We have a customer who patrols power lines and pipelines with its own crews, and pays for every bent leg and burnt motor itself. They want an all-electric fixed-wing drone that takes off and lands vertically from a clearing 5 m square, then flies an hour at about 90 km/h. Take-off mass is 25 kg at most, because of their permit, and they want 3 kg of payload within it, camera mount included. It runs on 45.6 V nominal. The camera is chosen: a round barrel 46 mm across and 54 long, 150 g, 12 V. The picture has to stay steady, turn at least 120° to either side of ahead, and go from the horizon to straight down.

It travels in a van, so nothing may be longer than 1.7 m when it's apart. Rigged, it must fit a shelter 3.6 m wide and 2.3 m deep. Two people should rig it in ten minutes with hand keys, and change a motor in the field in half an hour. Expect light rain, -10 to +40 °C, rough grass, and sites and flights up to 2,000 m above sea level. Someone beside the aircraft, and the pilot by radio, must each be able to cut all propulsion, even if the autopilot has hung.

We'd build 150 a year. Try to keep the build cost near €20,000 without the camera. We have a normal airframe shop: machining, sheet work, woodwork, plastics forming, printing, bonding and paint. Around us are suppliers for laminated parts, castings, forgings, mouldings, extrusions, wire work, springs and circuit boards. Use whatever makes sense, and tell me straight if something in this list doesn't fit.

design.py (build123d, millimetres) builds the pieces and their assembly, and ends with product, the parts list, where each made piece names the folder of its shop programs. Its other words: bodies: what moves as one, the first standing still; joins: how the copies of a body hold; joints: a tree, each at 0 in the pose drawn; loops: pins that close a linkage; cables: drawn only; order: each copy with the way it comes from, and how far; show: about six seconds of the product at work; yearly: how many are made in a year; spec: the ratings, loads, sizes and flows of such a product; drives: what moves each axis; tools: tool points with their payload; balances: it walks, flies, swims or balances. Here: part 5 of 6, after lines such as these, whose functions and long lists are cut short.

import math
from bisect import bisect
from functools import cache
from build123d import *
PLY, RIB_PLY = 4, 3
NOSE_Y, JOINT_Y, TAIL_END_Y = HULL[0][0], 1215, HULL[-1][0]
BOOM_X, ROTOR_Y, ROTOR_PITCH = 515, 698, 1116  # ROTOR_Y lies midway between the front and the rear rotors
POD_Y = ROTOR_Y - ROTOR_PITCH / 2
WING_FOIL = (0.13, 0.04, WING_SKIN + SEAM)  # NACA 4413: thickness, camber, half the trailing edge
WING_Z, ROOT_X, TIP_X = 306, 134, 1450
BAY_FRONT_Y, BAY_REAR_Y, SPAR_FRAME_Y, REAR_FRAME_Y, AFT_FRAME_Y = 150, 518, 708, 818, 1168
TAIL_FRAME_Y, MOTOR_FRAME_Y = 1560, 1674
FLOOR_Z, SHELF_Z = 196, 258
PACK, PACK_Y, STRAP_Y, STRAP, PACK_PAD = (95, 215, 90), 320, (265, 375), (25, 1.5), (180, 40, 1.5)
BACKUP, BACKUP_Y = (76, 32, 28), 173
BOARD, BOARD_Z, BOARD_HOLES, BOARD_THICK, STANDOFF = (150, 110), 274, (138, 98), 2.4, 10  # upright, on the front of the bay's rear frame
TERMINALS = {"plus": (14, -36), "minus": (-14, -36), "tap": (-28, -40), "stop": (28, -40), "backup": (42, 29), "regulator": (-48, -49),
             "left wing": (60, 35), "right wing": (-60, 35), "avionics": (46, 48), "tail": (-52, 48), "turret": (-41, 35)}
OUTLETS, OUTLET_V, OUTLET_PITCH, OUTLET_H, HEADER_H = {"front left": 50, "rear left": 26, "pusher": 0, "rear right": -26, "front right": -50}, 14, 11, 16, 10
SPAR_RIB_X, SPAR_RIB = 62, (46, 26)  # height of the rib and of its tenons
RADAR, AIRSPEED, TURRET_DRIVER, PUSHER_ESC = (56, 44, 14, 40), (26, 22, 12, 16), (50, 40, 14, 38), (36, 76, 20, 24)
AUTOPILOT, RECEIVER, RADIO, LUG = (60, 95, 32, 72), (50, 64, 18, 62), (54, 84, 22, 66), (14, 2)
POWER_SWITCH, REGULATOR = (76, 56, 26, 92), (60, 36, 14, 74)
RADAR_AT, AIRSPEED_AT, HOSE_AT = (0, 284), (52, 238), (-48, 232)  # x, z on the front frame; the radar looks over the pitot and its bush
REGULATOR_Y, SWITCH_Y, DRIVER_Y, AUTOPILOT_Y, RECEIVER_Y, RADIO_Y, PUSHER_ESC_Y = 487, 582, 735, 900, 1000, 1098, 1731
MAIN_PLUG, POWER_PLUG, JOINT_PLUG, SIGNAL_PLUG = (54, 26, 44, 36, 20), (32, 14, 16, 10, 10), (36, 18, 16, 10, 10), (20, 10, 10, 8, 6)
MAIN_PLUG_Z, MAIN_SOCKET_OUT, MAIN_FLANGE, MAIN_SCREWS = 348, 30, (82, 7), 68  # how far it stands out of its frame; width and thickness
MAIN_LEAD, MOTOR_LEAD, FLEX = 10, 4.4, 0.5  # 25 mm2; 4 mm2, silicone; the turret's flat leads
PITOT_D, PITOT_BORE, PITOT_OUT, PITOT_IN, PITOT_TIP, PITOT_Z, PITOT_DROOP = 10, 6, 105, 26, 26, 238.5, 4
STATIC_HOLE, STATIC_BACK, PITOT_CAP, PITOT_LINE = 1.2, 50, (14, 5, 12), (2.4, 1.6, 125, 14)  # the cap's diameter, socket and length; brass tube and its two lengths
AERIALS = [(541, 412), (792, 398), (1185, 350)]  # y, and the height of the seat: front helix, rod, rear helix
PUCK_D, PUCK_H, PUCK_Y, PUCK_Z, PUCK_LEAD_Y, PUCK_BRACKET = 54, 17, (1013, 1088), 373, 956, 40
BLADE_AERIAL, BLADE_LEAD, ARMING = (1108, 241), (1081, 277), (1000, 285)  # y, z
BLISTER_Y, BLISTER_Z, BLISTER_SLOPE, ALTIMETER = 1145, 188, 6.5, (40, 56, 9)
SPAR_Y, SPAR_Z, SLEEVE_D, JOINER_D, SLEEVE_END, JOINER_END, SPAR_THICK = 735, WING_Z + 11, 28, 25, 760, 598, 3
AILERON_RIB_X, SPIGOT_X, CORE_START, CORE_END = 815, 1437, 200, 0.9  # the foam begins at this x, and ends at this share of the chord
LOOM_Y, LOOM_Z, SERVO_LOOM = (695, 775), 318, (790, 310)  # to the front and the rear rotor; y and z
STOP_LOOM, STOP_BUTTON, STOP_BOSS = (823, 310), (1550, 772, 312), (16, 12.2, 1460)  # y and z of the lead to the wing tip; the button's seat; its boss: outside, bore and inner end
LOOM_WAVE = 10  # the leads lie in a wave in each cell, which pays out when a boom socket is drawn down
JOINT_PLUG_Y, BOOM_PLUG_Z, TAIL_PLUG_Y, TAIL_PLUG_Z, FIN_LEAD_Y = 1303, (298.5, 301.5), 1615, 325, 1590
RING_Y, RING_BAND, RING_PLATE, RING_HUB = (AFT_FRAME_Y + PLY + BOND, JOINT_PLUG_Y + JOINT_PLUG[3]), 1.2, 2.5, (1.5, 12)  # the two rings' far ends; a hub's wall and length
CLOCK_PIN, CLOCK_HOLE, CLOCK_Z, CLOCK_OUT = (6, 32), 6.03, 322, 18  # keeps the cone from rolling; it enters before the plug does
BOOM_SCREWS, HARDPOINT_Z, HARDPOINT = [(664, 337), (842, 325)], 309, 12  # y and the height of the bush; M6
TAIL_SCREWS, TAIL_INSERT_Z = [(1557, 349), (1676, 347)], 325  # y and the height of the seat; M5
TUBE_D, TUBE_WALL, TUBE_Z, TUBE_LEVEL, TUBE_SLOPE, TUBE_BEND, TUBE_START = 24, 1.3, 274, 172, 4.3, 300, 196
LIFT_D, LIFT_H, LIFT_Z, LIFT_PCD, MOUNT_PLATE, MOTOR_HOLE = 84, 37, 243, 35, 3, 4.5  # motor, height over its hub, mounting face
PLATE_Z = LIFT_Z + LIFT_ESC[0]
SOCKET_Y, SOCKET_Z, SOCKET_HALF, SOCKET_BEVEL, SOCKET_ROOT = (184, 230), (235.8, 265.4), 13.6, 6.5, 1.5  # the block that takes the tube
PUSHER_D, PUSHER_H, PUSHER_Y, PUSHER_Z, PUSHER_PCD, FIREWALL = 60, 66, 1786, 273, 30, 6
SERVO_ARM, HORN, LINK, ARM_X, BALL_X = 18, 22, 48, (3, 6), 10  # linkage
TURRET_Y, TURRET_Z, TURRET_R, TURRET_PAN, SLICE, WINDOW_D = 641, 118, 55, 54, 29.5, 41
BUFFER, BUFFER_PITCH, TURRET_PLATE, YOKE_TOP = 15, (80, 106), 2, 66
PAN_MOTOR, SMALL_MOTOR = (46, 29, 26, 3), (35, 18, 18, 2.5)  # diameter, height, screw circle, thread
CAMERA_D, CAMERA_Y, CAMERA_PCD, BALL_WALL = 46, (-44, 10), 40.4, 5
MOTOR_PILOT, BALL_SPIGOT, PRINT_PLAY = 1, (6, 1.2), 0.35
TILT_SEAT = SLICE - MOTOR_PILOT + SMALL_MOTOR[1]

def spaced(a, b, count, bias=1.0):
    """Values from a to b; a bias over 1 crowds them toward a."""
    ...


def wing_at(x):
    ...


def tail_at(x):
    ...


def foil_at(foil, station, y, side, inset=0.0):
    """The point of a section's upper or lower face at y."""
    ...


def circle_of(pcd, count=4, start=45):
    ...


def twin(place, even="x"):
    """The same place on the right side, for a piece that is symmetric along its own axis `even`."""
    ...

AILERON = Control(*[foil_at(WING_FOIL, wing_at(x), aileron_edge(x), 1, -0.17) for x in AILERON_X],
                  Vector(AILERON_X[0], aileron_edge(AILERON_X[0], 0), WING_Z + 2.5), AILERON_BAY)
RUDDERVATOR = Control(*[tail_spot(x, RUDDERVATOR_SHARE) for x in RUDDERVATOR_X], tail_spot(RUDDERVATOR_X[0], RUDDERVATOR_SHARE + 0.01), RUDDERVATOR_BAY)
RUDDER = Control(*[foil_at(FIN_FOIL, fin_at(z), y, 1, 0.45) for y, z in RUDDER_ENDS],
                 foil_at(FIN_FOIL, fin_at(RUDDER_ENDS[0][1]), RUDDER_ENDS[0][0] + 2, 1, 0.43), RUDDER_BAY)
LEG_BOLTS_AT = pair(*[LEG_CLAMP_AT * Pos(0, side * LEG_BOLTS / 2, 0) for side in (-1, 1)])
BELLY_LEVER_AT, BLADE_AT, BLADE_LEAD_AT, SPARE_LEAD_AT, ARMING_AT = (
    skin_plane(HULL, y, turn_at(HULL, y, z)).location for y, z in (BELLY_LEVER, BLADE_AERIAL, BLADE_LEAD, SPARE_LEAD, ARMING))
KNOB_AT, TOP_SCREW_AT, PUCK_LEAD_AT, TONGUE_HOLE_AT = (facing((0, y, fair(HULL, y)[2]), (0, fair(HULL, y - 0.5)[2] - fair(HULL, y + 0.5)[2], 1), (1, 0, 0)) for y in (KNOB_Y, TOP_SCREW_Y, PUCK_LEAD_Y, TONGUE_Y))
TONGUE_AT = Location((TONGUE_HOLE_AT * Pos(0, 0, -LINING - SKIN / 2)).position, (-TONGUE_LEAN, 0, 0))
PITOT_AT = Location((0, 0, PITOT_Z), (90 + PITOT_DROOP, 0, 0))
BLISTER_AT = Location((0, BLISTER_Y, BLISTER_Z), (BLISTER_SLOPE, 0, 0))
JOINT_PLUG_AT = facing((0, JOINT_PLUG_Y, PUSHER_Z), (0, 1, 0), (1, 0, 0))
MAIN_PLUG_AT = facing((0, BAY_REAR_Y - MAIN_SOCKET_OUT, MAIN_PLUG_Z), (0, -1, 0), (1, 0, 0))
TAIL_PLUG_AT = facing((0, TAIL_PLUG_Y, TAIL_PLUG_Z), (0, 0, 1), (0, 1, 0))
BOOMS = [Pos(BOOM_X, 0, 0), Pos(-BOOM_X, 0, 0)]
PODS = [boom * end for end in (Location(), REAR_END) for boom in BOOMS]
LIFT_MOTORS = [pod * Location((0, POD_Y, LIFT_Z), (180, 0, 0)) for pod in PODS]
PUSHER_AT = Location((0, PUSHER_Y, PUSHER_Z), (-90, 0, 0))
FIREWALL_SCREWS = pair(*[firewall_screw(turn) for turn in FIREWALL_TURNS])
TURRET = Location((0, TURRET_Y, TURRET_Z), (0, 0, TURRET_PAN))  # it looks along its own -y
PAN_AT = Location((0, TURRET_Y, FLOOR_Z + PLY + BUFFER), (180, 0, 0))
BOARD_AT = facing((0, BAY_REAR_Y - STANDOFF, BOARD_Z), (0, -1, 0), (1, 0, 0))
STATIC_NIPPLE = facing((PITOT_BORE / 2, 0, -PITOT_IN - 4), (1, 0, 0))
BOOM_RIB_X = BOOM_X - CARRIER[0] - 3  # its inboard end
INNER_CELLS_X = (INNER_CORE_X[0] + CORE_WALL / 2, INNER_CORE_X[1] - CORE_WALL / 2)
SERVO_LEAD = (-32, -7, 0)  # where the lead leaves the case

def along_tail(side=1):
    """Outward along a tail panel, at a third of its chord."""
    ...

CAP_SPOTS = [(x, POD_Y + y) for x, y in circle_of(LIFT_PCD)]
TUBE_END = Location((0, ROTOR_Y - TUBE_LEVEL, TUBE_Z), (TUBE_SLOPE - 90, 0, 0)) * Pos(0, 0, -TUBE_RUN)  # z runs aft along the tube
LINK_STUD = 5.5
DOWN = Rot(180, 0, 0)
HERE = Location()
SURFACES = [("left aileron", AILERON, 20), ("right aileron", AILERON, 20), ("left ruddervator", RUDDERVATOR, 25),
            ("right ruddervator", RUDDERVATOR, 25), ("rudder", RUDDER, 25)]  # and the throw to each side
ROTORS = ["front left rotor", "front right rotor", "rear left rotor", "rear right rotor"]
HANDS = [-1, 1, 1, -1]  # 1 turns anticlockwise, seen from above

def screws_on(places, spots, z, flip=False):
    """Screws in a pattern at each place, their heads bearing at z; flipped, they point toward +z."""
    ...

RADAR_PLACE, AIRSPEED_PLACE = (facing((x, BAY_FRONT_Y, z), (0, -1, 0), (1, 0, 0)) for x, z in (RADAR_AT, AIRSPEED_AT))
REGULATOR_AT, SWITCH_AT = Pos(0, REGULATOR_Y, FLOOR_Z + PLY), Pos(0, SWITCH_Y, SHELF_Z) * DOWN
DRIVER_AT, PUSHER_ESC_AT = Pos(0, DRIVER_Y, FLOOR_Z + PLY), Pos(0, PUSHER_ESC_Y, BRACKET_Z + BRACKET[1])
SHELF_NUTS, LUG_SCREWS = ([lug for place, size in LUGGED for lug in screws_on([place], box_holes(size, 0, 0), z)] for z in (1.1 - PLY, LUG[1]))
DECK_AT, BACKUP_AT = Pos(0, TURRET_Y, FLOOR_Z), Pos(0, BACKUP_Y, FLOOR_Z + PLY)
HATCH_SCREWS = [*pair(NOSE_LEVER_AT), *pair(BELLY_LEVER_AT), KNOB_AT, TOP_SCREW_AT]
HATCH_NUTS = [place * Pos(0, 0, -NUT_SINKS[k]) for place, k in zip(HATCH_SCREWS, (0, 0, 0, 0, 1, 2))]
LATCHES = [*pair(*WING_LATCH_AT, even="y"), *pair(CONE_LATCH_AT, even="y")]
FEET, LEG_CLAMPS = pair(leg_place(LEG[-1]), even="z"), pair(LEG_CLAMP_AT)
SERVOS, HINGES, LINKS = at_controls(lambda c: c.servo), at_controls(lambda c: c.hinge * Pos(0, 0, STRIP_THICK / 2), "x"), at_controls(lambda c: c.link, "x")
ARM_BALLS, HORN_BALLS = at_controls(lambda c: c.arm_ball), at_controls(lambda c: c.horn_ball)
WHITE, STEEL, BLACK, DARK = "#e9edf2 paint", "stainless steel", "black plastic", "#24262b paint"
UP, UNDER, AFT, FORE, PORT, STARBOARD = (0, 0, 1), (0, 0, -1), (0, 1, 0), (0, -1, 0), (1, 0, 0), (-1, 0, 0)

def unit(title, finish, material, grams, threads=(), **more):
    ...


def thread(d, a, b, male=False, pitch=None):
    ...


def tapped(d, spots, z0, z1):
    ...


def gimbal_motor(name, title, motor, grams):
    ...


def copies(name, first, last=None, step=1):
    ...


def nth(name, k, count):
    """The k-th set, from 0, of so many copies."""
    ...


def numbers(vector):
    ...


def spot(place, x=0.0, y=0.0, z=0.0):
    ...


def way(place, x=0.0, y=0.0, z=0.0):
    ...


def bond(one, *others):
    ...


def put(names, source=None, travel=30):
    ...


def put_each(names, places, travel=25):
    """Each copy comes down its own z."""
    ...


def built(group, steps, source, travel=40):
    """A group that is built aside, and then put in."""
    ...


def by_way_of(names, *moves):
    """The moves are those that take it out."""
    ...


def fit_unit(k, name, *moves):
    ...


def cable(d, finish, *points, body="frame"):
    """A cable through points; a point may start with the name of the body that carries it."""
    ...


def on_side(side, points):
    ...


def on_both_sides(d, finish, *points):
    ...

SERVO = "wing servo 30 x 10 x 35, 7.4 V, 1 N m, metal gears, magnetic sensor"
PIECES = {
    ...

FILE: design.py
    "Pusher propeller": unit("carbon propeller 19 x 10", "#1d2024 plastic", "carbon fibre", 70),
    "Servo case": unit(SERVO, DARK, "aluminium", 26),
    "Servo output": unit(SERVO, BLACK, "PA6", 2),
    "Link ball": unit("ball link M2", "brass", "brass", 0.7, [thread(2, (ARM_X[1] - BALL_X, 0, 0), (ARM_X[1] - BALL_X - LINK_STUD, 0, 0), True)]),
    "Link socket": unit("ball link M2", BLACK, "PA6", 0.4, [thread(2, (0, 16, 0), (0, 8, 0))]),
    **gimbal_motor("Pan", "gimbal motor 46 x 29, 12 V, with magnetic encoder and 24-way slip ring", PAN_MOTOR, (75, 55)),
    **gimbal_motor("Turret", "gimbal motor 35 x 18, 12 V, with magnetic encoder and 18-way slip ring", SMALL_MOTOR, (32, 22)),
    "Camera": unit("daylight and thermal camera 46 x 54, 12 V 5 W, Ethernet", DARK, "aluminium", 150, tapped(2.5, circle_of(CAMERA_PCD), 0, 6)),
    "Window": unit("multispectral zinc sulphide window 41 x 2, coated, clear from 0.4 to 12 um", "#14161a plastic", "zinc sulphide", 11),
}

# ---------------------------------------------------------------- what moves
PROP_COPIES = ["Clockwise propeller-1", "Anticlockwise propeller-1", "Anticlockwise propeller-2", "Clockwise propeller-2"]
SURFACE_COPIES = [["Aileron-1", "Aileron horn-1"], ["Aileron-2", "Aileron horn-2"], ["Left ruddervator-1"], ["Right ruddervator-1"], ["Rudder-1"]]
STRIPS = [*copies("Aileron hinge", 1, 2), *copies("Ruddervator hinge", 1, 2), "Rudder hinge-1"]
CARRIERS = ["Left upper skin-1", "Right upper skin-1", "Left tail panel-1", "Right tail panel-1", "Fin-1"]
BODIES = {
    "frame": [],
    "pusher": ["Pusher rotor-1", "Pusher propeller-1", "Propeller washer-1", "Propeller nut-1"],
    "yoke": ["Pan rotor-1", "Pan flange-1", "Motor cheek-1", "Bearing cheek-1", "Turret stator-1", "Tilt bearing outer-1", "Cable bush-2",
             *copies("Pan rotor screw", 1, 4), *copies("Yoke screw", 1, 4), *copies("Tilt stator screw", 1, 4)],
    "ball": ["Turret rotor-1", "Motor ball half-1", "Bearing ball half-1", "Tilt bearing inner-1", "Window-1", "Roll plate-1", "Turret stator-2",
             "Tilt axle-1", "Cable bush-3", *copies("Tilt rotor screw", 1, 4), *copies("Ball screw", 1, 2), *copies("Roll stator screw", 1, 4)],
    "camera": ["Turret rotor-2", "Camera plate-1", "Camera-1", "Cable bush-4", *copies("Roll rotor screw", 1, 4), *copies("Camera screw", 1, 4)],
}


def hinge(name, on, moves, at, axis, throw=None, **more):
    return {"name": name, "type": "hinge", "on": on, "moves": moves, "at": at, "axis": axis, **({"range": [-throw, throw]} if throw else {}), **more}


def drive(joint, fixed, moving, rated, peak, speed):
    return {"joint": joint, "by": [fixed, moving], "rated": rated, "peak": peak, "speed": speed}


JOINTS, DRIVES, LOOPS = [], [], []
for k, name in enumerate(ROTORS):
    BODIES[name] = [f"Lift rotor-{k + 1}", PROP_COPIES[k], f"Clamp plate-{k + 1}", *nth("Propeller screw", k, 4)]
    JOINTS += [hinge(name, "frame", name, spot(LIFT_MOTORS[k]), [0, 0, HANDS[k]])]
    DRIVES += [drive(name, f"Lift stator-{k + 1}", f"Lift rotor-{k + 1}", 2, 3.5, 6000 * 6)]
JOINTS += [hinge("pusher", "frame", "pusher", spot(PUSHER_AT), list(FORE))]
DRIVES += [drive("pusher", "Pusher stator-1", "Pusher rotor-1", 1.8, 3, 7500 * 6)]
for k, (name, _, throw) in enumerate(SURFACES):
    arm, link, axis = f"{name} arm", f"{name} link", way(HINGES[k], x=1)
    BODIES[name] = [*SURFACE_COPIES[k], f"Link ball-{k + 6}", f"Link nut-{k + 6}"]
    BODIES[arm] = [f"Servo output-{k + 1}", f"Link ball-{k + 1}", f"Link nut-{k + 1}"]
    BODIES[link] = [*copies("Link socket", k + 1, k + 6, 5), f"Pushrod-{k + 1}"]
    JOINTS += [hinge(name, "frame", name, spot(HINGES[k]), axis, throw, flexes=STRIPS[k]), hinge(arm, "frame", arm, spot(SERVOS[k]), axis),
               hinge(link, arm, link, spot(ARM_BALLS[k]), axis)]
    LOOPS += [{"between": [link, name], "at": spot(HORN_BALLS[k]), "axis": axis}]
    DRIVES += [drive(name, f"Servo case-{k + 1}", f"Servo output-{k + 1}", 0.6, 1.2, 330)]
PAN_RANGE = [-TURRET_PAN + side * 150 for side in (-1, 1)]  # to each side of straight ahead
JOINTS += [hinge("pan", "frame", "yoke", spot(TURRET), list(UP), range=PAN_RANGE), hinge("tilt", "yoke", "ball", spot(TURRET), way(TURRET, x=1), 90),
           hinge("roll", "ball", "camera", spot(TURRET), way(TURRET, y=-1), 85)]
DRIVES += [drive("pan", "Pan stator-1", "Pan rotor-1", 0.15, 0.25, 60), drive("tilt", "Turret stator-1", "Turret rotor-1", 0.06, 0.1, 60),
           drive("roll", "Turret stator-2", "Turret rotor-2", 0.06, 0.1, 60)]

# ---------------------------------------------------------------- bonds: structural epoxy; seals, pads, pucks, altimeter and blade aerial are on adhesive tape
INSERTS = [*copies("Hatch insert", 1, 6), *copies("Shelf insert", 1, len(SHELF_NUTS))]
JOINS = [
    *bond("Left fuselage shell-1", "Right fuselage shell-1"), *bond("Left cone shell-1", "Right cone shell-1"),
    *bond("Battery floor-1", "Bay front frame-1", "Bay rear frame-1", "Leg beam-1", *copies("Battery pad", 1, 2), *copies("Battery stop", 1, 2), *copies("Nut block", 13, 14)),
    *[join for rib in copies("Spar rib", 1, 2) for join in bond(rib, "Spar frame-1", "Rear spar frame-1", "Joiner sleeve-1", "Pin sleeve-1")],
    *bond("Crown strip-1", "Bay rear frame-1", "Spar frame-1", "Rear spar frame-1"), *bond("Front keel strip-1", "Bay rear frame-1"),
    *bond("Rear keel strip-1", "Rear spar frame-1", "Aft frame-1"), *bond("Belly plate-1", *copies("Leg pad", 1, 2)), *bond("Leg bow-1", *copies("Foot", 1, 2)),
    *bond("Leg beam-1", *copies("Leg nut", 1, 4)),  # a drop keeps each nut in its pocket
    *[join for rail in copies("Deck rail", 1, 2) for join in bond(rail, "Bay rear frame-1", "Rear spar frame-1")],
    *bond("Power shelf-1", "Bay rear frame-1", "Spar frame-1", *copies("Nut block", 15, 16)),
    *bond("Avionics shelf-1", "Rear spar frame-1", "Aft frame-1", *copies("Nut block", 7, 12)),
    *bond("Nose hatch-1", "Hatch tongue-1"), *bond("Nose rim-1", "Tongue socket-1", "Nose seal-1"), *bond("Top rim-1", "Front top seal-1", "Rear top seal-1"),
    *bond("Pitot tube-1", "Nose bush-1", "Pitot tip-1", "Pitot cap-1"), *bond("Pitot line-1", "Pitot tip-1", "Pitot cap-1"), *bond("Pitot cap-1", "Static nipple-1"),
    *bond("Puck bracket-1", "Top hatch-1", *copies("Compass puck", 1, 2)), *bond("Top hatch-1", "Lead tape-1"),
    *bond("Altimeter seat-1", "Altimeter-1"), *bond("Left fuselage shell-1", "Blade aerial-1"),
    ["Puck grommet-1", "Top hatch-1", "snap"], ["Blade grommet-1", "Left fuselage shell-1", "snap"],  # silicone fills them round the leads
    ["Blank plug-1", "Left fuselage shell-1", "snap"],
    *[[f"{seat} aerial seat-1", f"Aerial socket-{k}", "glue"] for k, seat in enumerate(("Front", "Rod", "Rear"), 1)],
    *bond("Front joint ring-1", "Aft frame-1", "Tail spigot-1", "Clocking pin-1"), *bond("Spigot cap-1", "Tail spigot-1", "Joint socket-1"),
    *bond("Rear joint ring-1", "Spigot sleeve-1", "Joint plug-1"), ["Main plug-1", "Main socket-1", "snap"],
    *[[f"Socket carrier-{k}", f"Power socket-{k + 4}", "glue"] for k in range(1, 5)],  # a worn socket is renewed with its carrier
    *bond("Tail socket-1", "Tail saddle-1"), *bond("Tail plug-1", "Tail centre-1"), *bond("Fin-1", "Fin shoe-1"),
    *[join for k, name in enumerate(("Nose", "Belly", "Top")) for join in bond(f"{name} rim-1", *nth("Nut block", k, 2))],
    # The knurled inserts are melted in with a hot tip
    *[[insert, f"Nut block-{k}", "press"] for k, insert in enumerate(INSERTS, 1)],
    *[[insert, "Tail saddle-1", "press"] for insert in copies("Tail insert", 1, 2)],
    *[[strap, battery, "tie"] for strap in copies("Battery strap", 1, 2) for battery in copies("Battery", 1, 2)],
    ["Backup strap-1", "Backup battery-1", "tie"],  # the straps are closed by hook and loop
    *[join for strip, carrier, surface in zip(STRIPS, CARRIERS, SURFACE_COPIES) for join in bond(strip, carrier, surface[0])],
    *bond("Motor ball half-1", "Window-1", "Roll plate-1"),  # both bedded in silicone, which a knife parts
    *bond("Bearing cheek-1", "Tilt bearing outer-1"), *bond("Bearing ball half-1", "Tilt axle-1"),
    ["Tilt axle-1", "Tilt bearing inner-1", "press"],
    *[[f"Cable bush-{k}", plate, "glue"] for k, plate in enumerate(("Turret plate-1", "Pan flange-1", "Roll plate-1", "Camera plate-1"), 1)],
    *[join for k in range(1, 6) for join in bond(f"Pushrod-{k}", *copies("Link socket", k, k + 5, 5))],  # once its length is set
    # All machine screws but the tied boom screws carry a nylon locking patch, which a key undoes; only those at the rotors are listed
    *bond("Pusher stator-1", *copies("Pusher screw", 1, 4)), *bond("Firewall-1", *copies("Firewall screw", 1, 4)),
    *[join for k in range(4) for join in (*bond(f"Lift stator-{k + 1}", *nth("Lift motor screw", k, 4)), *bond(f"Lift rotor-{k + 1}", *nth("Propeller screw", k, 4)),
                                          *bond(f"Motor plate-{k + 1}", *nth("Belly screw", k, 3)))],
]
for n, side in enumerate(("Left", "Right"), 1):
    root_rib, boom_rib, inner_core, nose_core, rear_core, torque_sleeve, nose_tape = (
        f"{side} {name}-1" for name in ("root rib", "boom rib", "inner core", "nose core", "rear core", "torque sleeve", "nose tape"))
    JOINS += bond(f"{side} fuselage shell-1", "Bay front frame-1", "Bay rear frame-1", "Spar frame-1", "Rear spar frame-1", "Aft frame-1", "Battery floor-1",
                  "Power shelf-1", "Avionics shelf-1", "Nose rim-1", "Top rim-1", "Belly rim-1", "Nose bush-1", "Front joint ring-1",
                  "Leg beam-1", "Belly plate-1", "Front aerial seat-1", "Rod aerial seat-1", "Rear aerial seat-1", "Altimeter seat-1", f"{side} root fairing-1",
                  "Joiner sleeve-1", "Pin sleeve-1", "Crown strip-1", "Front keel strip-1", "Rear keel strip-1")
    JOINS += bond(f"{side} cone shell-1", "Rear joint ring-1", "Tail frame-1", "Motor frame-1", "Motor ring-1", "Tail saddle-1", "Fin-1", "Cone crown strip-1", "Cone keel strip-1")
    JOINS += bond(f"{side} root fairing-1", "Joiner sleeve-1", "Pin sleeve-1", *nth("Power socket", n - 1, 2))
    for skin in (f"{side} upper skin-1", f"{side} lower skin-1"):
        JOINS += bond(skin, torque_sleeve, nose_tape, nose_core, rear_core, f"Aileron rib-{n}", f"Outer spar-{n}", f"Rear web-{n}", f"{side} wing tip-1")
    JOINS += bond(f"{side} lower skin-1", f"{side} upper skin-1", f"{side} servo frame-1") + bond(f"Aileron-{n}", f"Aileron horn-{n}")
    JOINS += [join for name in (f"Spar tube-{n}", f"Rear pin-{n}", torque_sleeve) for join in bond(name, root_rib, inner_core, boom_rib)]
    JOINS += bond(f"Spar tube-{n}", f"Spar plug-{n}", nose_core, rear_core) + bond(f"Outer spar-{n}", f"Spar plug-{n}", nose_core, rear_core) + bond(nose_core, nose_tape)
    JOINS += bond(f"Spar plug-{n}", f"Joiner buffer-{n}")
    JOINS += bond(f"{side} wing tip-1", f"Stop button-{n}")  # bedded in silicone
    JOINS += bond(root_rib, *nth("Power plug", n - 1, 2)) + bond(boom_rib, f"Front boom bush-{n}", f"Rear boom bush-{n}")
    JOINS += bond(f"{side} tail panel-1", "Tail centre-1", f"{side} tail tip-1") + bond(f"Boom saddle-{n}", *nth("Power plug", n + 1, 2))
    inside = [f"Boom saddle-{n}", *[f"{name} strip-{n}" for name in ("Front boom", "Rear boom", "Boom keel")],
              *[copy for name in ("Motor plate", "Pod tip") for copy in copies(name, n, n + 2, 2)]]
    pinned = [*copies("Motor plate", n, n + 2, 2), *copies("Boom hardpoint", n, n + 2, 2)]
    JOINS += bond(f"Boom tube-{n}", inside[0], *pinned) + [[cross, held, "press"] for cross, held in zip(nth("Cross pin", n - 1, 4), pinned)]
    JOINS += bond(f"Left boom shell-{n}", f"Right boom shell-{n}", *inside) + bond(f"Right boom shell-{n}", *inside)
for k, place in enumerate(screws_on(PODS, CAP_SPOTS, 0)):
    boom = k // 4 % 2
    JOINS += [[f"Screw cap-{k + 1}", f"{'Left' if place.position.X > BOOMS[boom].position.X else 'Right'} boom shell-{boom + 1}", "snap"]]

# ---------------------------------------------------------------- order of assembly
def control_steps(k):
    """Hinge strip, surface, servo, cover and linkage."""
    n, under, beside = k + 1, way(SERVOS[k], z=-1), way(SERVOS[k], x=1)
    surface = [put(SURFACE_COPIES[k][0]), *[put(horn_copy, way(HINGES[k], z=-1)) for horn_copy in SURFACE_COPIES[k][1:]]]
    link = [put(f"Pushrod-{n}"), *[put([f"Link socket-{m}", f"Link ball-{m}"], way(LINKS[k], y=end), 12) for m, end in ((n, -1), (n + 5, 1))]]
    return [put(STRIPS[k], way(HINGES[k], z=1)),
            *(built(SURFACES[k][0], surface, way(HINGES[k], y=1)) if surface[1:] else [put(SURFACE_COPIES[k], way(HINGES[k], y=1))]),
            put([f"Servo case-{n}", f"Servo output-{n}"], under), put(copies("Servo screw", n, 10, 5), under, 15),
            put(f"Servo cover-{n}", under), put(copies("Cover screw", n, 20, 5), under, 12), *built(f"{SURFACES[k][0]} pushrod", link, beside, 8),
            put(copies("Link nut", n, 10, 5), way(SERVOS[k], x=-1), 5)]


def wing_steps(n, side, out):
    inward, along_taper = [-v for v in out], numbers(Vector(out[0], 0.05, -0.004).normalized())
    spar = [put(f"Spar tube-{n}"), put(f"{side} root rib-1", inward, 40), put(f"{side} boom rib-1", out, 280), put(f"Rear pin-{n}", inward, 420),
            put(nth("Power plug", n - 1, 2), inward, 15), put(f"{side} inner core-1", UP, 50), put(f"{side} torque sleeve-1", along_taper, 640),
            *built(f"{side} plug".lower(), [put(f"Spar plug-{n}"), put(f"Joiner buffer-{n}", inward, 5)], out, 170), put(f"Outer spar-{n}", out, 170)]
    sockets = [step for k in (2 * n - 1, 2 * n) for step in built(f"boom socket {k}", [put(f"Socket carrier-{k}"), put(f"Power socket-{k + 4}", UNDER, 20)], UNDER, 25)]
    return [put(f"{side} lower skin-1"), put([f"Aileron rib-{n}", f"{side} servo frame-1"], UP), *built(f"{side} spar".lower(), spar, UP),
            *built(f"{side} nose".lower(), [put(f"{side} nose core-1"), put(f"{side} nose tape-1", FORE, 20)], UP),
            put(f"{side} rear core-1", UP, 40), put([f"Rear web-{n}", f"{side} wing tip-1"], UP), put(f"{side} upper skin-1", UP),
            put(f"Stop button-{n}", out, 25), put([f"Front boom bush-{n}", f"Rear boom bush-{n}"], UP), *sockets, put(nth("Carrier screw", n - 1, 4), UNDER, 12), *control_steps(n - 1)]


def boom_steps(n):
    steps = [put(f"Boom tube-{n}"), {"put": copies("Boom hardpoint", n, n + 2, 2), "along": f"Boom tube-{n}"},
             *[put(f"Motor plate-{k}", way(PODS[k - 1] * TUBE_END, z=-1), 40) for k in (n, n + 2)], put(nth("Cross pin", n - 1, 4), PORT, 35),
             put(f"Boom saddle-{n}", UP, 45), put(nth("Power plug", n + 1, 2), UP), put(f"Left boom shell-{n}", PORT, 60),
             put([*copies("Pod tip", n, n + 2, 2), *[f"{name} strip-{n}" for name in ("Front boom", "Rear boom", "Boom keel")]], STARBOARD),
             put(f"Right boom shell-{n}", STARBOARD, 60)]
    for k in (n - 1, n + 1):
        steps += [put(f"Lift controller-{k + 1}", UNDER, 35), put([f"Lift stator-{k + 1}", f"Lift rotor-{k + 1}"], UNDER),
                  put(nth("Lift motor screw", k, 4), UP, 35), put(nth("Screw cap", k, 4), UP, 5),
                  put(f"Pod belly-{k + 1}", UNDER, 50), put(nth("Belly screw", k, 3), UNDER, 35)]
    return steps


def latch_steps(k):
    place = LATCHES[k]
    return [put(f"Catch plate-{k + 1}", way(place, z=1), 20), put(nth("Catch screw", k, 2), way(place, z=1), 20),
            {"put": [f"Latch {part}-{k + 1}" for part in ("base", "lever", "bail")], "path": [way(place, x=3.5), way(place, z=25)]},
            put(nth("Latch screw", k, 2), way(place, z=1), 25)]


def with_inserts(name, inserts, places, source, travel):
    return built(name.lower(), [put(name), *put_each(inserts, places, 10)], source, travel)


def with_nuts(name, blocks, source, travel, *more):
    steps, places = [put(f"{name}-1"), *more], [*HATCH_NUTS, *SHELF_NUTS]
    for k in blocks:
        steps += with_inserts(f"Nut block-{k}", [INSERTS[k - 1]], [places[k - 1]], way(places[k - 1], z=-1), 10)
    return built(name.lower(), steps, source, travel)


SIDEWAYS, LOOKING = way(TURRET, x=1), way(TURRET, y=-1)
ACROSS, BEHIND = way(TURRET, x=-1), way(TURRET, y=1)
CAMERA_STEPS = [put(["Turret stator-2", "Turret rotor-2"]), put("Camera plate-1", LOOKING), put([*copies("Roll rotor screw", 1, 4), "Cable bush-4"], LOOKING, 10),
                put("Camera-1", LOOKING), put(copies("Camera screw", 1, 4), BEHIND, 25), put("Roll plate-1", BEHIND), put([*copies("Roll stator screw", 1, 4), "Cable bush-3"], BEHIND, 10)]
PAN_STEPS = [put(["Pan stator-1", "Pan rotor-1"]), put("Pan flange-1", UNDER), put([*copies("Pan rotor screw", 1, 4), "Cable bush-2"], UNDER, 10)]
TURRET_STEPS = [put("Motor ball half-1"), put(["Turret stator-1", "Turret rotor-1"], SIDEWAYS), put(copies("Tilt rotor screw", 1, 4), ACROSS, 35),
                *built("camera", CAMERA_STEPS, ACROSS, 60), put("Bearing ball half-1", ACROSS), put(copies("Ball screw", 1, 2), ACROSS, 40), put("Window-1", LOOKING, 10),
                *built("tilt bearing", [put("Tilt axle-1"), put(["Tilt bearing outer-1", "Tilt bearing inner-1"], ACROSS, 10)], ACROSS, 10),
                put("Motor cheek-1", SIDEWAYS, 60), put(copies("Tilt stator screw", 1, 4), SIDEWAYS, 15),
                put("Bearing cheek-1", ACROSS, 60), *built("pan motor", PAN_STEPS, UP), put(copies("Yoke screw", 1, 4), UP, 15)]
DECK_STEPS = [put("Turret deck-1"), *fit_unit(2, "Turret driver-1"), put(copies("Buffer", 1, 4), UP), put(copies("Lower buffer screw", 1, 4), UNDER, 12),
              put("Turret plate-1", UP), put([*copies("Upper buffer screw", 1, 4), "Cable bush-1"], UP, 10),
              *built("turret", TURRET_STEPS, UNDER), put(copies("Pan stator screw", 1, 4), UP, 10)]
OUT_OF_TOP, OUT_OF_BAY = (0, 0, 160), [(0, -120, 0), (0, 0, 200)]
SERVICE_STEPS = [  # what goes in, and comes out again, through the hatches
    *fit_unit(0, "Obstacle radar-1", (0, -3, 0), OUT_OF_TOP), *fit_unit(1, "Airspeed sensor-1", (0, -3, 0), OUT_OF_TOP),
    *[by_way_of(names, (0, 0, 30), *OUT_OF_BAY) for names in ("Servo regulator-1", copies("Lug screw", 7, 8))],
    *[by_way_of(names, *OUT_OF_BAY) for names in ("Power board-1", copies("Board screw", 1, 4))],
    put("Power switch-1", UNDER, 110), put(copies("Lug screw", 9, 10), UNDER, 12),
    *built("deck", DECK_STEPS, UNDER, 90), put(copies("Deck screw", 1, 4), UNDER, 12),
    put("Satellite receiver-1", UP, 160), by_way_of("Radio-1", (0, 0, 8), (0, -20, 0), OUT_OF_TOP), by_way_of("Autopilot-1", (0, 0, 24), (0, 100, 0), OUT_OF_TOP),
    put(copies("Lug screw", 1, 6), UP, 12)]
ALONG_PITOT = way(PITOT_AT, z=-1)
PITOT_STEPS = [put("Nose bush-1"), put("Pitot tube-1", way(PITOT_AT, z=1), 35), put("Pitot tip-1", way(PITOT_AT, z=1), 12), put("Pitot line-1", ALONG_PITOT, 110),
               put("Pitot cap-1", ALONG_PITOT, 30), put("Static nipple-1", way(PITOT_AT * STATIC_NIPPLE, z=1), 8)]
PUSHER_STEPS = [put("Firewall-1"), put(["Pusher stator-1", "Pusher rotor-1"], AFT), put("Controller bracket-1", FORE), put(copies("Pusher screw", 1, 4), FORE, 16),
                *fit_unit(3, "Pusher controller-1")]
FIN_STEPS = [put("Fin-1"), put("Fin shoe-1", UNDER, 12), *control_steps(4)]
CONE_STEPS = [put("Left cone shell-1"), put(["Tail frame-1", "Motor frame-1", "Motor ring-1", "Cone crown strip-1", "Cone keel strip-1"], STARBOARD, 80),
              put("Rear joint ring-1", STARBOARD, 110), put("Right cone shell-1", STARBOARD, 60), put("Joint plug-1", FORE, 110), put("Spigot sleeve-1", FORE, 95),
              *with_inserts("Tail saddle-1", copies("Tail insert", 1, 2), [HERE, HERE], UP, 50), put("Tail socket-1", UP, 20), *built("fin", FIN_STEPS, UNDER),
              *built("pusher unit", PUSHER_STEPS, AFT, 115), *put_each(copies("Firewall screw", 1, 4), FIREWALL_SCREWS, 10)]
TAIL_STEPS = [put("Tail centre-1"), put("Tail plug-1", UNDER, 15),
              *[put(f"{name} tail {part}-1", numbers(along_tail(side)), 20) for name, side in (("Left", 1), ("Right", -1)) for part in ("panel", "tip")],
              *control_steps(2), *control_steps(3)]
ORDER = [
    put("Bay rear frame-1"), put(copies("Standoff", 1, 4), FORE, 12), put(copies("Standoff screw", 1, 4), AFT, 12),
    *with_nuts("Battery floor", (13, 14), FORE, 10, put(copies("Battery stop", 1, 2), UP, 10)),
    *built("leg beam", [put("Leg beam-1"), *put_each(copies("Leg nut", 1, 4), LEG_BOLTS_AT, 35)], UNDER, 20),
    put("Bay front frame-1", FORE, 10), put(copies("Deck rail", 1, 2), AFT, 10), *with_nuts("Power shelf", (15, 16), AFT, 10),
    put("Spar frame-1", AFT, 10), put(copies("Spar rib", 1, 2), AFT, 10), put("Rear spar frame-1", AFT, 10),
    *with_nuts("Avionics shelf", range(7, 13), AFT, 10), put("Aft frame-1", AFT, 10), put("Crown strip-1", UP, 10), put(["Front keel strip-1", "Rear keel strip-1"], UNDER, 10),
    *with_nuts("Belly rim", (3, 4), UNDER, 100), put("Left fuselage shell-1", PORT, 150), *built("pitot", PITOT_STEPS, STARBOARD), put("Front joint ring-1", STARBOARD, 70),
    with_nuts("Nose rim", (1, 2), None, 0, put("Tongue socket-1", way(TONGUE_HOLE_AT, z=-1), 10), put("Nose seal-1", UNDER, 20))[0],
    by_way_of("@nose rim", (-55, 0, 0), (0, -10, 0), OUT_OF_TOP),
    *with_nuts("Top rim", (5, 6), STARBOARD, 100, put(["Front top seal-1", "Rear top seal-1"], UNDER, 20)),
    by_way_of("Main socket-1", (0, MAIN_SOCKET_OUT + 14, 0), (-200, 0, 0)), by_way_of(copies("Socket screw", 1, 2), *OUT_OF_BAY),
    put("Right fuselage shell-1", STARBOARD, 150), put("Left root fairing-1", PORT, 50), put("Right root fairing-1", STARBOARD, 50),
    put(["Joiner sleeve-1", "Pin sleeve-1"], PORT, 280), put(copies("Power socket", 1, 2), PORT, 20), put(copies("Power socket", 3, 4), STARBOARD, 20),
    put(["Tail spigot-1", "Clocking pin-1"], AFT, 50), put("Spigot cap-1", AFT, 15), put("Joint socket-1", AFT, 20),
    put([f"{seat} aerial seat-1" for seat in ("Front", "Rod", "Rear")], UP), put(copies("Aerial socket", 1, 3), UP, 15),
    put("Altimeter seat-1", UNDER), put("Altimeter-1", way(BLISTER_AT, z=-1), 12), put("Belly plate-1", UNDER),
    put("Blade aerial-1", way(BLADE_AT, z=1), 10), put(["Blade grommet-1", "Blank plug-1"], way(BLADE_LEAD_AT, z=1), 6), put(copies("Battery pad", 1, 2), UP, 220),
    put("Arming button-1", way(twin(ARMING_AT), z=1), 25), put("Button nut-1", way(twin(ARMING_AT), z=-1), 20), *SERVICE_STEPS,
    *put_each(copies("Leg pad", 1, 2), [place * DOWN for place in LEG_CLAMPS], 12), put("Leg bow-1", UNDER, 20),
    *[step for k, place in enumerate(LEG_CLAMPS) for step in (
        put(f"Leg strap-{k + 1}", way(place, z=-1), 10), put(nth("Leg screw", k, 2), way(place, z=-1), 38), put(f"Foot-{k + 1}", way(FEET[k], x=1), 12))],
    put("Belly hatch-1", UNDER, 190), *put_each(copies("Lever screw", 3, 4), HATCH_SCREWS[2:4], 12),
    *built("top hatch", [put("Top hatch-1"), put("Puck bracket-1", UP), put("Lead tape-1", UP), put([*copies("Compass puck", 1, 2), "Puck grommet-1"], UP)], UP, 60),
    *put_each(["Knob screw-1", "Hatch screw-1"], HATCH_SCREWS[4:], 12), put([*copies("Helix aerial", 1, 2), "Rod aerial-1"], UP, 10),
    # cone, tail, wings and booms are built in the shop, and put on in the field
    *built("tail cone", CONE_STEPS, AFT, 105), *latch_steps(4), *latch_steps(5),
    *built("tail", TAIL_STEPS, UP, 20), put(copies("Tail screw", 1, 2), UP, 35),
    put("Wing joiner-1", PORT, 750),
    *built("left wing", wing_steps(1, "Left", PORT), PORT, 480), *built("right wing", wing_steps(2, "Right", STARBOARD), STARBOARD, 480),
    *[step for k in range(4) for step in latch_steps(k)],
    *built("left boom", boom_steps(1), UNDER, 30), *built("right boom", boom_steps(2), UNDER, 30),
    put([*copies("Front boom screw", 1, 2), *copies("Rear boom screw", 1, 2)], UP, 45),
    put(PROP_COPIES, UNDER, 15), put(copies("Clamp plate", 1, 4), UNDER, 10), put(copies("Propeller screw", 1, 16), UNDER, 25),
    put("Pusher propeller-1", AFT, 40), put("Propeller washer-1", AFT, 20), put("Propeller nut-1", AFT, 20),
    put("Backup battery-1", UP, 220), put("Battery-1", UP, 220), put("Battery-2", UP, 220),
    {"put": [*copies("Battery strap", 1, 2), "Backup strap-1"], "in_place": "threaded"}, by_way_of("Main plug-1", (0, -90, 0), OUT_OF_TOP),
    {"group": "nose hatch", "steps": [put("Nose hatch-1"), put("Hatch tongue-1", way(TONGUE_HOLE_AT, z=-1), 10)]},
    {**by_way_of("@nose hatch", way(TONGUE_AT, z=22), OUT_OF_TOP), "turn": {"at": [0, 30, 350], "axis": list(PORT), "angle": 0.6}},  # tongue first, then the rear edge down
    *put_each(copies("Lever screw", 1, 2), HATCH_SCREWS[:2], 12),
]

RED, LOOM, GREY = "red rubber", "black rubber", "grey rubber"
PACK_END, PACK_TOP, UNIT_Z = PACK_Y + PACK[1] / 2, FLOOR_Z + PLY + PACK_PAD[2] + PACK[2], SHELF_Z + PLY
AUTOPILOT_TOP, RECEIVER_TOP, RADIO_TOP = (UNIT_Z + size[2] for size in (AUTOPILOT, RECEIVER, RADIO))
SWITCH_FRONT, SWITCH_REAR, INLET_Z = SWITCH_Y - POWER_SWITCH[1] / 2, SWITCH_Y + POWER_SWITCH[1] / 2, BOARD_Z + TERMINALS["plus"][1]
AUTOPILOT_FRONT, AUTOPILOT_REAR = (AUTOPILOT_Y + side * AUTOPILOT[1] / 2 for side in (-1, 1))
ROOT_IN, ROOT_OUT, JOINT_OUT = ROOT_X - POWER_PLUG[2], ROOT_X + POWER_PLUG[3], JOINT_PLUG_Y + JOINT_PLUG[3]
LINE_END = PITOT_OUT - PITOT_TIP - PITOT_LINE[2]
SOCKET_FEET = [(0, y, z - 12) for y, z in AERIALS]


def on_board(u, v, rise):
    return spot(BOARD_AT, u, v, BOARD_THICK + rise)


def u_turn(start, end, radius):
    """Forward from a plug on the board, across, and aft through the frame at end: x, z."""
    a = Vector(start)
    b = Vector(end[0], a.Y, end[1])
    across_way, fore, turns = (b - a).normalized(), Vector(FORE), spaced(0, math.pi / 2, 3)
    first = [a + fore * (6 + radius * math.sin(t)) + across_way * radius * (1 - math.cos(t)) for t in turns]
    second = [b + fore * (6 + radius * math.sin(t)) - across_way * radius * (1 - math.cos(t)) for t in reversed(turns)]
    return [tuple(p) for p in (a, *first, *second[(first[-1] - second[0]).length < 6:], Vector(end[0], BAY_REAR_Y + PLY, end[1]))]


def from_header(name, end):
    start = on_board(*TERMINALS[name], HEADER_H)
    return u_turn(start, end, math.dist(start[::2], end) / 2)


def motor_leads(points, apart=(0, 0, 1), first=None):
    """A motor's two cores, side by side; the controller's CAN pair runs with the black one."""
    gaps = [first or MOTOR_LEAD + 0.2, *[MOTOR_LEAD + 0.2] * len(points)]
    return [cable(MOTOR_LEAD, finish, *[tuple(Vector(p) + Vector(apart) * side * gap / 2) for p, gap in zip(points, gaps)]) for side, finish in ((-1, RED), (1, LOOM))]


def from_outlet(name, x, radius, *onward):
    start = on_board(OUTLETS[name], OUTLET_V, OUTLET_H)
    points = u_turn(Vector(start) + Vector(FORE) * 10, (x, start[2]), radius)
    return motor_leads([start, *points[1:], *onward], first=OUTLET_PITCH)


def into_servo(control):
    return [spot(control.servo, SERVO_LEAD[0] - reach, *SERVO_LEAD[1:]) for reach in (18, 8, 0)]


def boom_leads(k):
    """From a boom plug, to each side of the hardpoint and the tube, to a pod's controller; and from that to its motor."""
    rear, flank = k // 2, TUBE_D / 2 + 3
    start, stem, way_out = LOOM_Y[rear], BOOM_SCREWS[rear][0], 2 * rear - 1
    near = [(10.4, start + way_out * POWER_PLUG[1] / 2, BOOM_PLUG_Z[rear] - 7.5), (10.4, start + way_out * 19, 290.8), (10.4, stem, 290.5), (11.5, stem + way_out * 30, 286.5), (flank, stem + way_out * 75, 276)]
    beside = SOCKET_HALF + MOTOR_LEAD / 2 + 0.6
    far = [(flank, 410, 265), (flank, 310, 256), (beside, SOCKET_Y[1] + 10, PLATE_Z - 3), (beside, TUBE_START + 9, PLATE_Z - 3.2), (beside, POD_Y + 42, PLATE_Z - 3.2)]
    supply = [cable(MOTOR_LEAD, finish, *[spot(BOOMS[k % 2], *p) for p in on_side(side, near)], *[spot(PODS[k], *p) for p in on_side(-side * way_out, far)])
              for side, finish in ((1, RED), (-1, LOOM))]
    loop = [(27.5 * math.cos(a), 92 - 26 * math.sin(a), LIFT_Z + 1 + 4 * math.cos(a)) for a in spaced(0, math.pi, 5)]
    return [*supply, cable(7, LOOM, *[spot(PODS[k], *p) for p in ((28.5, POD_Y - 32, LIFT_Z + 6.5), *loop, (-27.5, POD_Y - 31.8, LIFT_Z - 3.5))])]


def wing_leads(y, z):
    """From a root plug to a boom socket, in one wave for each of the core's cells."""
    stations = spaced(*INNER_CELLS_X, 13)
    waves = [(x, y + LOOM_WAVE * math.sin(k * math.pi / 2), LOOM_Z + (z + 10 - LOOM_Z) * k / 12) for k, x in enumerate(stations)]
    return [(ROOT_OUT, y, LOOM_Z), (CORE_START - 25, y - 3, LOOM_Z), *waves[:-2], (stations[-2], y - LOOM_WAVE / 2, z + 10), (BOOM_RIB_X + 2, y, z + 10), (BOOM_X - POWER_PLUG[0] / 2, y, z + 10)]


def service_loop(x):
    """Under the top hatch, so that it lifts off with its leads plugged in."""
    return [(x, PUCK_LEAD_Y + 2, 352), (4 * x + 16, PUCK_LEAD_Y + 24, 336), (4 * x + 22, 1030, 334), (4 * x + 22, 1046, 320), (4 * x + 22, 1030, 306),
            (4 * x + 8, PUCK_LEAD_Y + 14, 312), (4 * x, AUTOPILOT_Y + 46, 312), (4 * x, AUTOPILOT_Y + 32, AUTOPILOT_TOP)]


def in_turret(body, *point):
    return body, *spot(TURRET, *point)


CABLES = [
    # main supply
    cable(MAIN_LEAD, LOOM, *[(32 * math.cos(a), PACK_END - 10, PACK_TOP + 32 * math.sin(a)) for a in spaced(0, math.pi, 7)]),
    *[cable(MAIN_LEAD, finish, *on_side(side, points)) for side, finish in ((1, RED), (-1, LOOM)) for points in (
        [(62, PACK_END - 30, PACK_TOP), (60, PACK_END - 34, PACK_TOP + 22), (44, PACK_END - 28, MAIN_PLUG_Z - 10), (20, PACK_END - 3, MAIN_PLUG_Z - 1), spot(MAIN_PLUG_AT, 13, 0, MAIN_PLUG[3])],
        [spot(MAIN_PLUG_AT, 13, 0, -MAIN_PLUG[2]), *[(13, SWITCH_REAR + 6 + 55 * math.sin(a), INLET_Z + 55 + 55 * math.cos(a)) for a in spaced(0, math.pi, 7)], (13, SWITCH_REAR, INLET_Z)],
        [(TERMINALS["plus"][0], SWITCH_FRONT, INLET_Z), spot(BOARD_AT, *TERMINALS["plus"])])],
    cable(3, RED, (TERMINALS["tap"][0], SWITCH_FRONT, INLET_Z - 1), spot(BOARD_AT, *TERMINALS["tap"])),  # two cores: the tap, and the pre-charge
    cable(2.5, GREY, (TERMINALS["stop"][0], SWITCH_FRONT, INLET_Z - 1), spot(BOARD_AT, *TERMINALS["stop"])),  # the stop loop, which goes on in the two wings' leads
    # motors
    *[lead for side, hand in ((1, "left"), (-1, "right")) for lead in (
        *from_outlet(f"front {hand}", side * 86, 18, *on_side(side, [(84, 600, 300), (76, LOOM_Y[0] - 32, 314), (83, LOOM_Y[0] - 10, LOOM_Z), (104, LOOM_Y[0], LOOM_Z), (ROOT_IN, LOOM_Y[0], LOOM_Z)])),
        *from_outlet(f"rear {hand}", side * 93, 26, *on_side(side, [(90, 570, 286), (44, 670, 284), (30, SPAR_FRAME_Y + 2, 285), (26, SPAR_Y + 6, 292), (34, LOOM_Y[1] - 11, 309),
                                                                    (SPAR_RIB_X, LOOM_Y[1], LOOM_Z - 1), (90, LOOM_Y[1], LOOM_Z), (ROOT_IN, LOOM_Y[1], LOOM_Z)])),
        *[core for y, z in zip(LOOM_Y, BOOM_PLUG_Z) for core in motor_leads(on_side(side, wing_leads(y, z)))])],
    *[lead for k in range(4) for lead in boom_leads(k)],
    *from_outlet("pusher", -100, 33, (-98, 590, 282), (-66, 680, 284), (-52, SPAR_FRAME_Y + 2, 285), (-46, REAR_FRAME_Y, 284), (-48, AUTOPILOT_Y, 280), (-44, RADIO_Y - 40, 280),
                 (-35, RADIO_Y + 36, 284), (-9, AFT_FRAME_Y, 279), (-3, JOINT_Y, PUSHER_Z), spot(JOINT_PLUG_AT, z=-JOINT_PLUG[2])),
    *motor_leads([(0, JOINT_OUT, PUSHER_Z), (0, JOINT_OUT + 15, PUSHER_Z), (0, 1380, 310), (0, 1455, 240), (0, 1525, PUSHER_Z), (0, TAIL_FRAME_Y, 270), (0, MOTOR_FRAME_Y, 284),
                  spot(PUSHER_ESC_AT, -4, -8, PUSHER_ESC[2] + 20), spot(PUSHER_ESC_AT, -8, 24, PUSHER_ESC[2])], PORT),  # slack enough to draw the pusher out to its plug
    cable(7, LOOM, spot(PUSHER_ESC_AT, 11, -6, PUSHER_ESC[2]), spot(PUSHER_ESC_AT, 17, 14, PUSHER_ESC[2] + 11), (24, PUSHER_Y - 14, PUSHER_Z + 9), (24, PUSHER_Y, PUSHER_Z + 9)),
    # backup: its plus core goes by the main socket's two small pins, which the main plug bridges
    cable(4, LOOM, spot(BACKUP_AT, BACKUP[0] / 2, 0, BACKUP[2] - 6), (66, BACKUP_Y + 6, 226), (97, 205, 232), (106, 250, 232), (106, PACK_END, 232), (98, BAY_REAR_Y, 244), (84, 560, 246),
          (74, 620, 246), (56, 650, 252), (46, 668, 280), (38, 640, 330), (24, 570, MAIN_PLUG_Z + 6), spot(MAIN_PLUG_AT, 23, 6, -MAIN_PLUG[2])),
    cable(4, LOOM, spot(MAIN_PLUG_AT, 23, -6, -MAIN_PLUG[2]), (25, 548, MAIN_PLUG_Z - 9), (33, 557, 322), (40, 545, 306), (TERMINALS["backup"][0], BAY_REAR_Y + PLY, BOARD_Z + TERMINALS["backup"][1]),
          spot(BOARD_AT, *TERMINALS["backup"])),
    # servos
    cable(5, GREY, on_board(*TERMINALS["regulator"], HEADER_H), on_board(*TERMINALS["regulator"], HEADER_H + 24), (-36, REGULATOR_Y - 38, 219), (-16, REGULATOR_Y - 38, 211),
          spot(REGULATOR_AT, -4, -REGULATOR[1] / 2, 7)),
    *[cable(4, GREY, *from_header(f"{hand} wing", (side * 88, 306)),
            *on_side(side, [(70, 600, 312), (34, 670, 295), (20, SPAR_FRAME_Y + 2, 290), (18, SPAR_Y + 10, 296), (30, LOOM_Y[1] - 3, 311), (SPAR_RIB_X, LOOM_Y[1] + 5.5, LOOM_Z - 2), (ROOT_IN, LOOM_Y[1] + 6, LOOM_Z)]))
      for side, hand in ((1, "left"), (-1, "right"))],
    *on_both_sides(4, GREY, (ROOT_OUT, LOOM_Y[1] + 11, LOOM_Z), (CORE_START - 20, SERVO_LOOM[0] - 0.5, SERVO_LOOM[1] + 1.5), (CORE_START + 30, *SERVO_LOOM), (BOOM_X, *SERVO_LOOM), (AILERON_RIB_X, *SERVO_LOOM),
                   *into_servo(AILERON)),
    # the stop loop, from the rear root plug under the rear pin to the wing tip's button
    *on_both_sides(2, GREY, (ROOT_OUT, LOOM_Y[1] + 15, LOOM_Z - 5), (158, 790.5, 309), (170, 797, 306.5), (184, 814, 306.5), (197, 822.5, 308), (208, *STOP_LOOM), (222, *STOP_LOOM),
                   (BOOM_X, *STOP_LOOM), (SPIGOT_X - 9, *STOP_LOOM), (SPIGOT_X + 5, *STOP_LOOM), (1465, 812, 313), (1490, 787, 315), (1510, 774, 314),
                   (STOP_BUTTON[0] - 28, *STOP_BUTTON[1:]), (STOP_BUTTON[0] - 18, *STOP_BUTTON[1:])),
    cable(5, GREY, *from_header("tail", (-96, 308)), (-92, 600, 296), (-74, 680, 284), (-62, SPAR_FRAME_Y + 2, 281), (-54, REAR_FRAME_Y, 281), (-55, AUTOPILOT_Y, 277), (-52, ARMING[0], 272), (-50, RADIO_Y - 40, 277),
          (-41, RADIO_Y + 38, 284), (-16, AFT_FRAME_Y, 279), (-11, JOINT_Y, PUSHER_Z), spot(JOINT_PLUG_AT, -11, 0, -JOINT_PLUG[2])),
    cable(4, GREY, (11, JOINT_OUT, PUSHER_Z), (12, 1400, 283), (8, TAIL_FRAME_Y, 289), (0, TAIL_PLUG_Y - 8, 297), (0, TAIL_PLUG_Y, 308), spot(TAIL_PLUG_AT, z=-SIGNAL_PLUG[2])),
    *on_both_sides(4, GREY, (2, TAIL_PLUG_Y, TAIL_PLUG_Z + SIGNAL_PLUG[3]), (8, TAIL_PLUG_Y, TAIL_PLUG_Z + 15), (56, TAIL_PLUG_Y + 28, tail_at(56)[1]), *into_servo(RUDDERVATOR)),
    cable(4, GREY, (-11, JOINT_OUT, PUSHER_Z), (-12, 1400, PUSHER_Z), (-11, TAIL_FRAME_Y, 276), (-8, FIN_LEAD_Y - 8, 264), (0, FIN_LEAD_Y, 250), (0, FIN_LEAD_Y, 229),
          (0, FIN_LEAD_Y + 25, 219), *into_servo(RUDDER)),
    # avionics
    cable(6, GREY, *from_header("avionics", (96, 308)), (93, 600, 296), (66, 680, 284), (52, SPAR_FRAME_Y + 2, 284), (24, REAR_FRAME_Y, 283), (15, AUTOPILOT_FRONT, 280)),
    cable(4, GREY, (10, AUTOPILOT_REAR, 272), (10, RECEIVER_Y - RECEIVER[1] / 2, 272)),
    cable(5, GREY, (22, AUTOPILOT_REAR, 286), (22, RECEIVER_Y, 287), (18, RADIO_Y - 56, 283), (15, RADIO_Y - RADIO[1] / 2, 277)),
    cable(3, GREY, spot(twin(ARMING_AT), z=-18), (-38, ARMING[0] + 10, 292), (-28, RADIO_Y - 62, 288), (-22, RADIO_Y - RADIO[1] / 2, 279)),  # the stop loop: button, radio's relay, switch
    cable(3, GREY, (-16, RADIO_Y - RADIO[1] / 2, 274), (-20, RADIO_Y - 53, 274), (-33, RECEIVER_Y + 28, 273), (-38, AUTOPILOT_Y, 274), (-34, REAR_FRAME_Y, 275), (-38, 780, 254),
          (-34, SPAR_FRAME_Y, 244), (-30, SWITCH_REAR, 244)),
    cable(3, GREY, (30, SWITCH_REAR, 244), (32, SPAR_FRAME_Y, 244), (24, 770, 256), (0, REAR_FRAME_Y, 274), (-7, AUTOPILOT_FRONT, 274)),  # the switch's current sensor
    cable(4, GREY, spot(RADAR_PLACE, -RADAR[0] / 2, 0, 8), (HOSE_AT[0] + 4, BAY_FRONT_Y - 12, RADAR_AT[1] - 14), (HOSE_AT[0], BAY_FRONT_Y - 16, HOSE_AT[1] + 12), (HOSE_AT[0], BAY_FRONT_Y + PLY, HOSE_AT[1]), (-78, 182, 238), (-104, 225, 245),
          (-108, PACK_END, 245), (-92, BAY_REAR_Y, 236), (-64, SPAR_FRAME_Y, 236), (-40, 775, 262), (-20, REAR_FRAME_Y, 280), (-16, AUTOPILOT_FRONT, 281)),
    cable(4, GREY, spot(AIRSPEED_PLACE, 0, AIRSPEED[1] / 2, 6), (56, BAY_FRONT_Y - 6, 264), (68, BAY_FRONT_Y + 12, 268), (104, 225, 245),
          (108, PACK_END, 245), (92, BAY_REAR_Y, 236), (64, SPAR_FRAME_Y, 236), (36, 775, 262), (8, REAR_FRAME_Y, 279), (2, AUTOPILOT_FRONT, 278)),
    cable(4, "clear", spot(PITOT_AT, z=LINE_END), spot(PITOT_AT, z=LINE_END - 16), (AIRSPEED_AT[0] - 14, BAY_FRONT_Y - 40, AIRSPEED_AT[1]), spot(AIRSPEED_PLACE, -5, 0, AIRSPEED[2])),
    cable(4, "clear", spot(PITOT_AT * STATIC_NIPPLE, z=PITOT_LINE[3]), spot(PITOT_AT * STATIC_NIPPLE * Pos(0, 0, PITOT_LINE[3] + 6)), (30, 46, 242), (AIRSPEED_AT[0], BAY_FRONT_Y - 44, AIRSPEED_AT[1]),
          spot(AIRSPEED_PLACE, 5, 0, AIRSPEED[2])),

    cable(3, GREY, spot(BLISTER_AT, 0, 1, ALTIMETER[2]), (0, BLISTER_Y, 212), (0, 1153, SHELF_Z), (6, 1150, 288), (22, RADIO_Y, 298), (20, AUTOPILOT_REAR + 10, 304), (20, AUTOPILOT_Y + 32, AUTOPILOT_TOP)),
    # aerials
    cable(3, LOOM, (-10, RECEIVER_Y - 15, RECEIVER_TOP), (-10, RECEIVER_Y - 30, 320), (-10, AUTOPILOT_Y, 345), (-8, REAR_FRAME_Y, 360), (-6, SPAR_FRAME_Y, 370), (0, AERIALS[0][0] + 18, 378), SOCKET_FEET[0]),
    cable(3, LOOM, (10, RECEIVER_Y + 20, RECEIVER_TOP), (10, RECEIVER_Y + 42, 304), (10, RADIO_Y + 50, 312), (0, RING_Y[0], CLOCK_Z), SOCKET_FEET[2]),
    cable(3, LOOM, (-15, RADIO_Y - 28, RADIO_TOP), (-15, RADIO_Y - 50, 316), (6, AUTOPILOT_Y, 335), (3, REAR_FRAME_Y, 357), (0, AERIALS[1][0] + 5, 371), SOCKET_FEET[1]),
    cable(2.5, LOOM, (20, BLADE_LEAD[0], RADIO_TOP), (32, BLADE_LEAD[0], 290), spot(BLADE_LEAD_AT, z=-12), spot(BLADE_LEAD_AT, z=-3), spot(BLADE_LEAD_AT, z=2), spot(BLADE_LEAD_AT, 6, -8, 7), spot(BLADE_AT, -8, 10, 6), spot(BLADE_AT, z=4)),
    *[cable(3, LOOM, *lead, spot(PUCK_LEAD_AT, x, 0, 2), spot(PUCK_LEAD_AT, x, 0, -8), *service_loop(x))
      for x, lead in ((-1.6, [(10, PUCK_Y[0] + 25, PUCK_Z + 5), (16, PUCK_Y[0] + 35, PUCK_Z + 4), (25, PUCK_Y[0] + 36, PUCK_Z - 2), (26, PUCK_Y[0] + 22, 363), (22, PUCK_Y[0] - 14, 364), (14, 978, 373), (4, 966, 383)]),
                      (1.6, [(0, PUCK_Y[1] + PUCK_D / 2, PUCK_Z + 5), (8, PUCK_Y[1] + 38, PUCK_Z - 1), (20, PUCK_Y[1] + 36, 361), (24, PUCK_Y[1] + 14, 353), (25, PUCK_Y[1] - 20, 354.5), (26, PUCK_Y[0] + 20, 358),
                             (25.5, PUCK_Y[0] - 18, 363.5), (17.5, 976, 371), (7, 964, 382)]))],
    # turret
    cable(4, GREY, *from_header("turret", (-82, 299)), (-72, 600, 296), (-50, 650, 280), (-46, 676, 254), (-40, SPAR_FRAME_Y, 236), (-28, DRIVER_Y - 4, 230), spot(DRIVER_AT, -18, 10, TURRET_DRIVER[2])),
    cable(4, "blue rubber", spot(DRIVER_AT, 14, 10, TURRET_DRIVER[2]), (18, DRIVER_Y + 18, 234), (34, 790, 266), (38, REAR_FRAME_Y, 277), (39, AUTOPILOT_Y, 276), (35, RECEIVER_Y + 8, 276),
          (26, RADIO_Y - 56, 272), (22, RADIO_Y - RADIO[1] / 2, 270)),  # Ethernet
    cable(4, GREY, spot(DRIVER_AT, 12, -8, TURRET_DRIVER[2]), (18, TURRET_Y + 72, 228), (18, TURRET_Y + 52, 221), (12, TURRET_Y + 36, 209), spot(PAN_AT, 7, -PAN_MOTOR[0] / 2 + 1, 8)),
    # flat leads, which end on each side of the three slip rings
    cable(FLEX, GREY, spot(DRIVER_AT, -8, -8, TURRET_DRIVER[2]), (-6, TURRET_Y + 76, 224), (0, TURRET_Y + 12, 225), spot(PAN_AT, 0, -2, -7), spot(PAN_AT, z=-3), spot(PAN_AT)),
    cable(FLEX, GREY, *[in_turret("yoke", x, 0, z) for x, z in ((0, YOKE_TOP + TURRET_PLATE), (0.8, YOKE_TOP - 0.5), (4, YOKE_TOP - 2), (SLICE - 6, YOKE_TOP - 2), (42, 54), (TILT_SEAT + 1.2, 32),
                                                               (TILT_SEAT + 1.8, 14), (TILT_SEAT + 1.8, 2), (TILT_SEAT, -1))]),
    cable(FLEX, GREY, *[in_turret("ball", x, y, 0) for x, y in ((SLICE - MOTOR_PILOT, 0), (SLICE - 3.2, 1.2), (SLICE - 4, 5), (SLICE - 4, 16), (SLICE - 7, 24), (SMALL_MOTOR[0] / 2, 25))]),
    cable(FLEX, GREY, in_turret("camera", 0, CAMERA_Y[1] + TURRET_PLATE, 0), in_turret("camera", 0, CAMERA_Y[1] - 2.5, 0)),
    # the lines that lock the tail's two screws and each boom's; they are tied through holes in their heads
    cable(1.5, "white rubber", (0, TAIL_SCREWS[0][0] + 4.3, TAIL_SCREWS[0][1] + 3.5), (4, sum(y for y, _ in TAIL_SCREWS) / 2, 354.5), (0, TAIL_SCREWS[1][0] - 4.3, TAIL_SCREWS[1][1] + 3.5)),
    *on_both_sides(1.5, "white rubber", (BOOM_X, BOOM_SCREWS[0][0] + 5, BOOM_SCREWS[0][1] + 3),
                   *[tuple(foil_at(WING_FOIL, wing_at(BOOM_X + 8), y, 1, -1.5)) for y in spaced(BOOM_SCREWS[0][0] + 30, BOOM_SCREWS[1][0] - 30, 4)],
                   (BOOM_X, BOOM_SCREWS[1][0] - 5, BOOM_SCREWS[1][1] + 3)),
]

product = {
    "name": "Electric VTOL fixed-wing drone",
    "yearly": 150,
    "pieces": PIECES,
    "bodies": BODIES,
    "joins": JOINS,
    "joints": JOINTS,
    "loops": LOOPS,
    "drives": DRIVES,
    "tools": [{"on": "Turret deck-1", "at": spot(DECK_AT), "payload_kg": 3}],
    "balances": True,
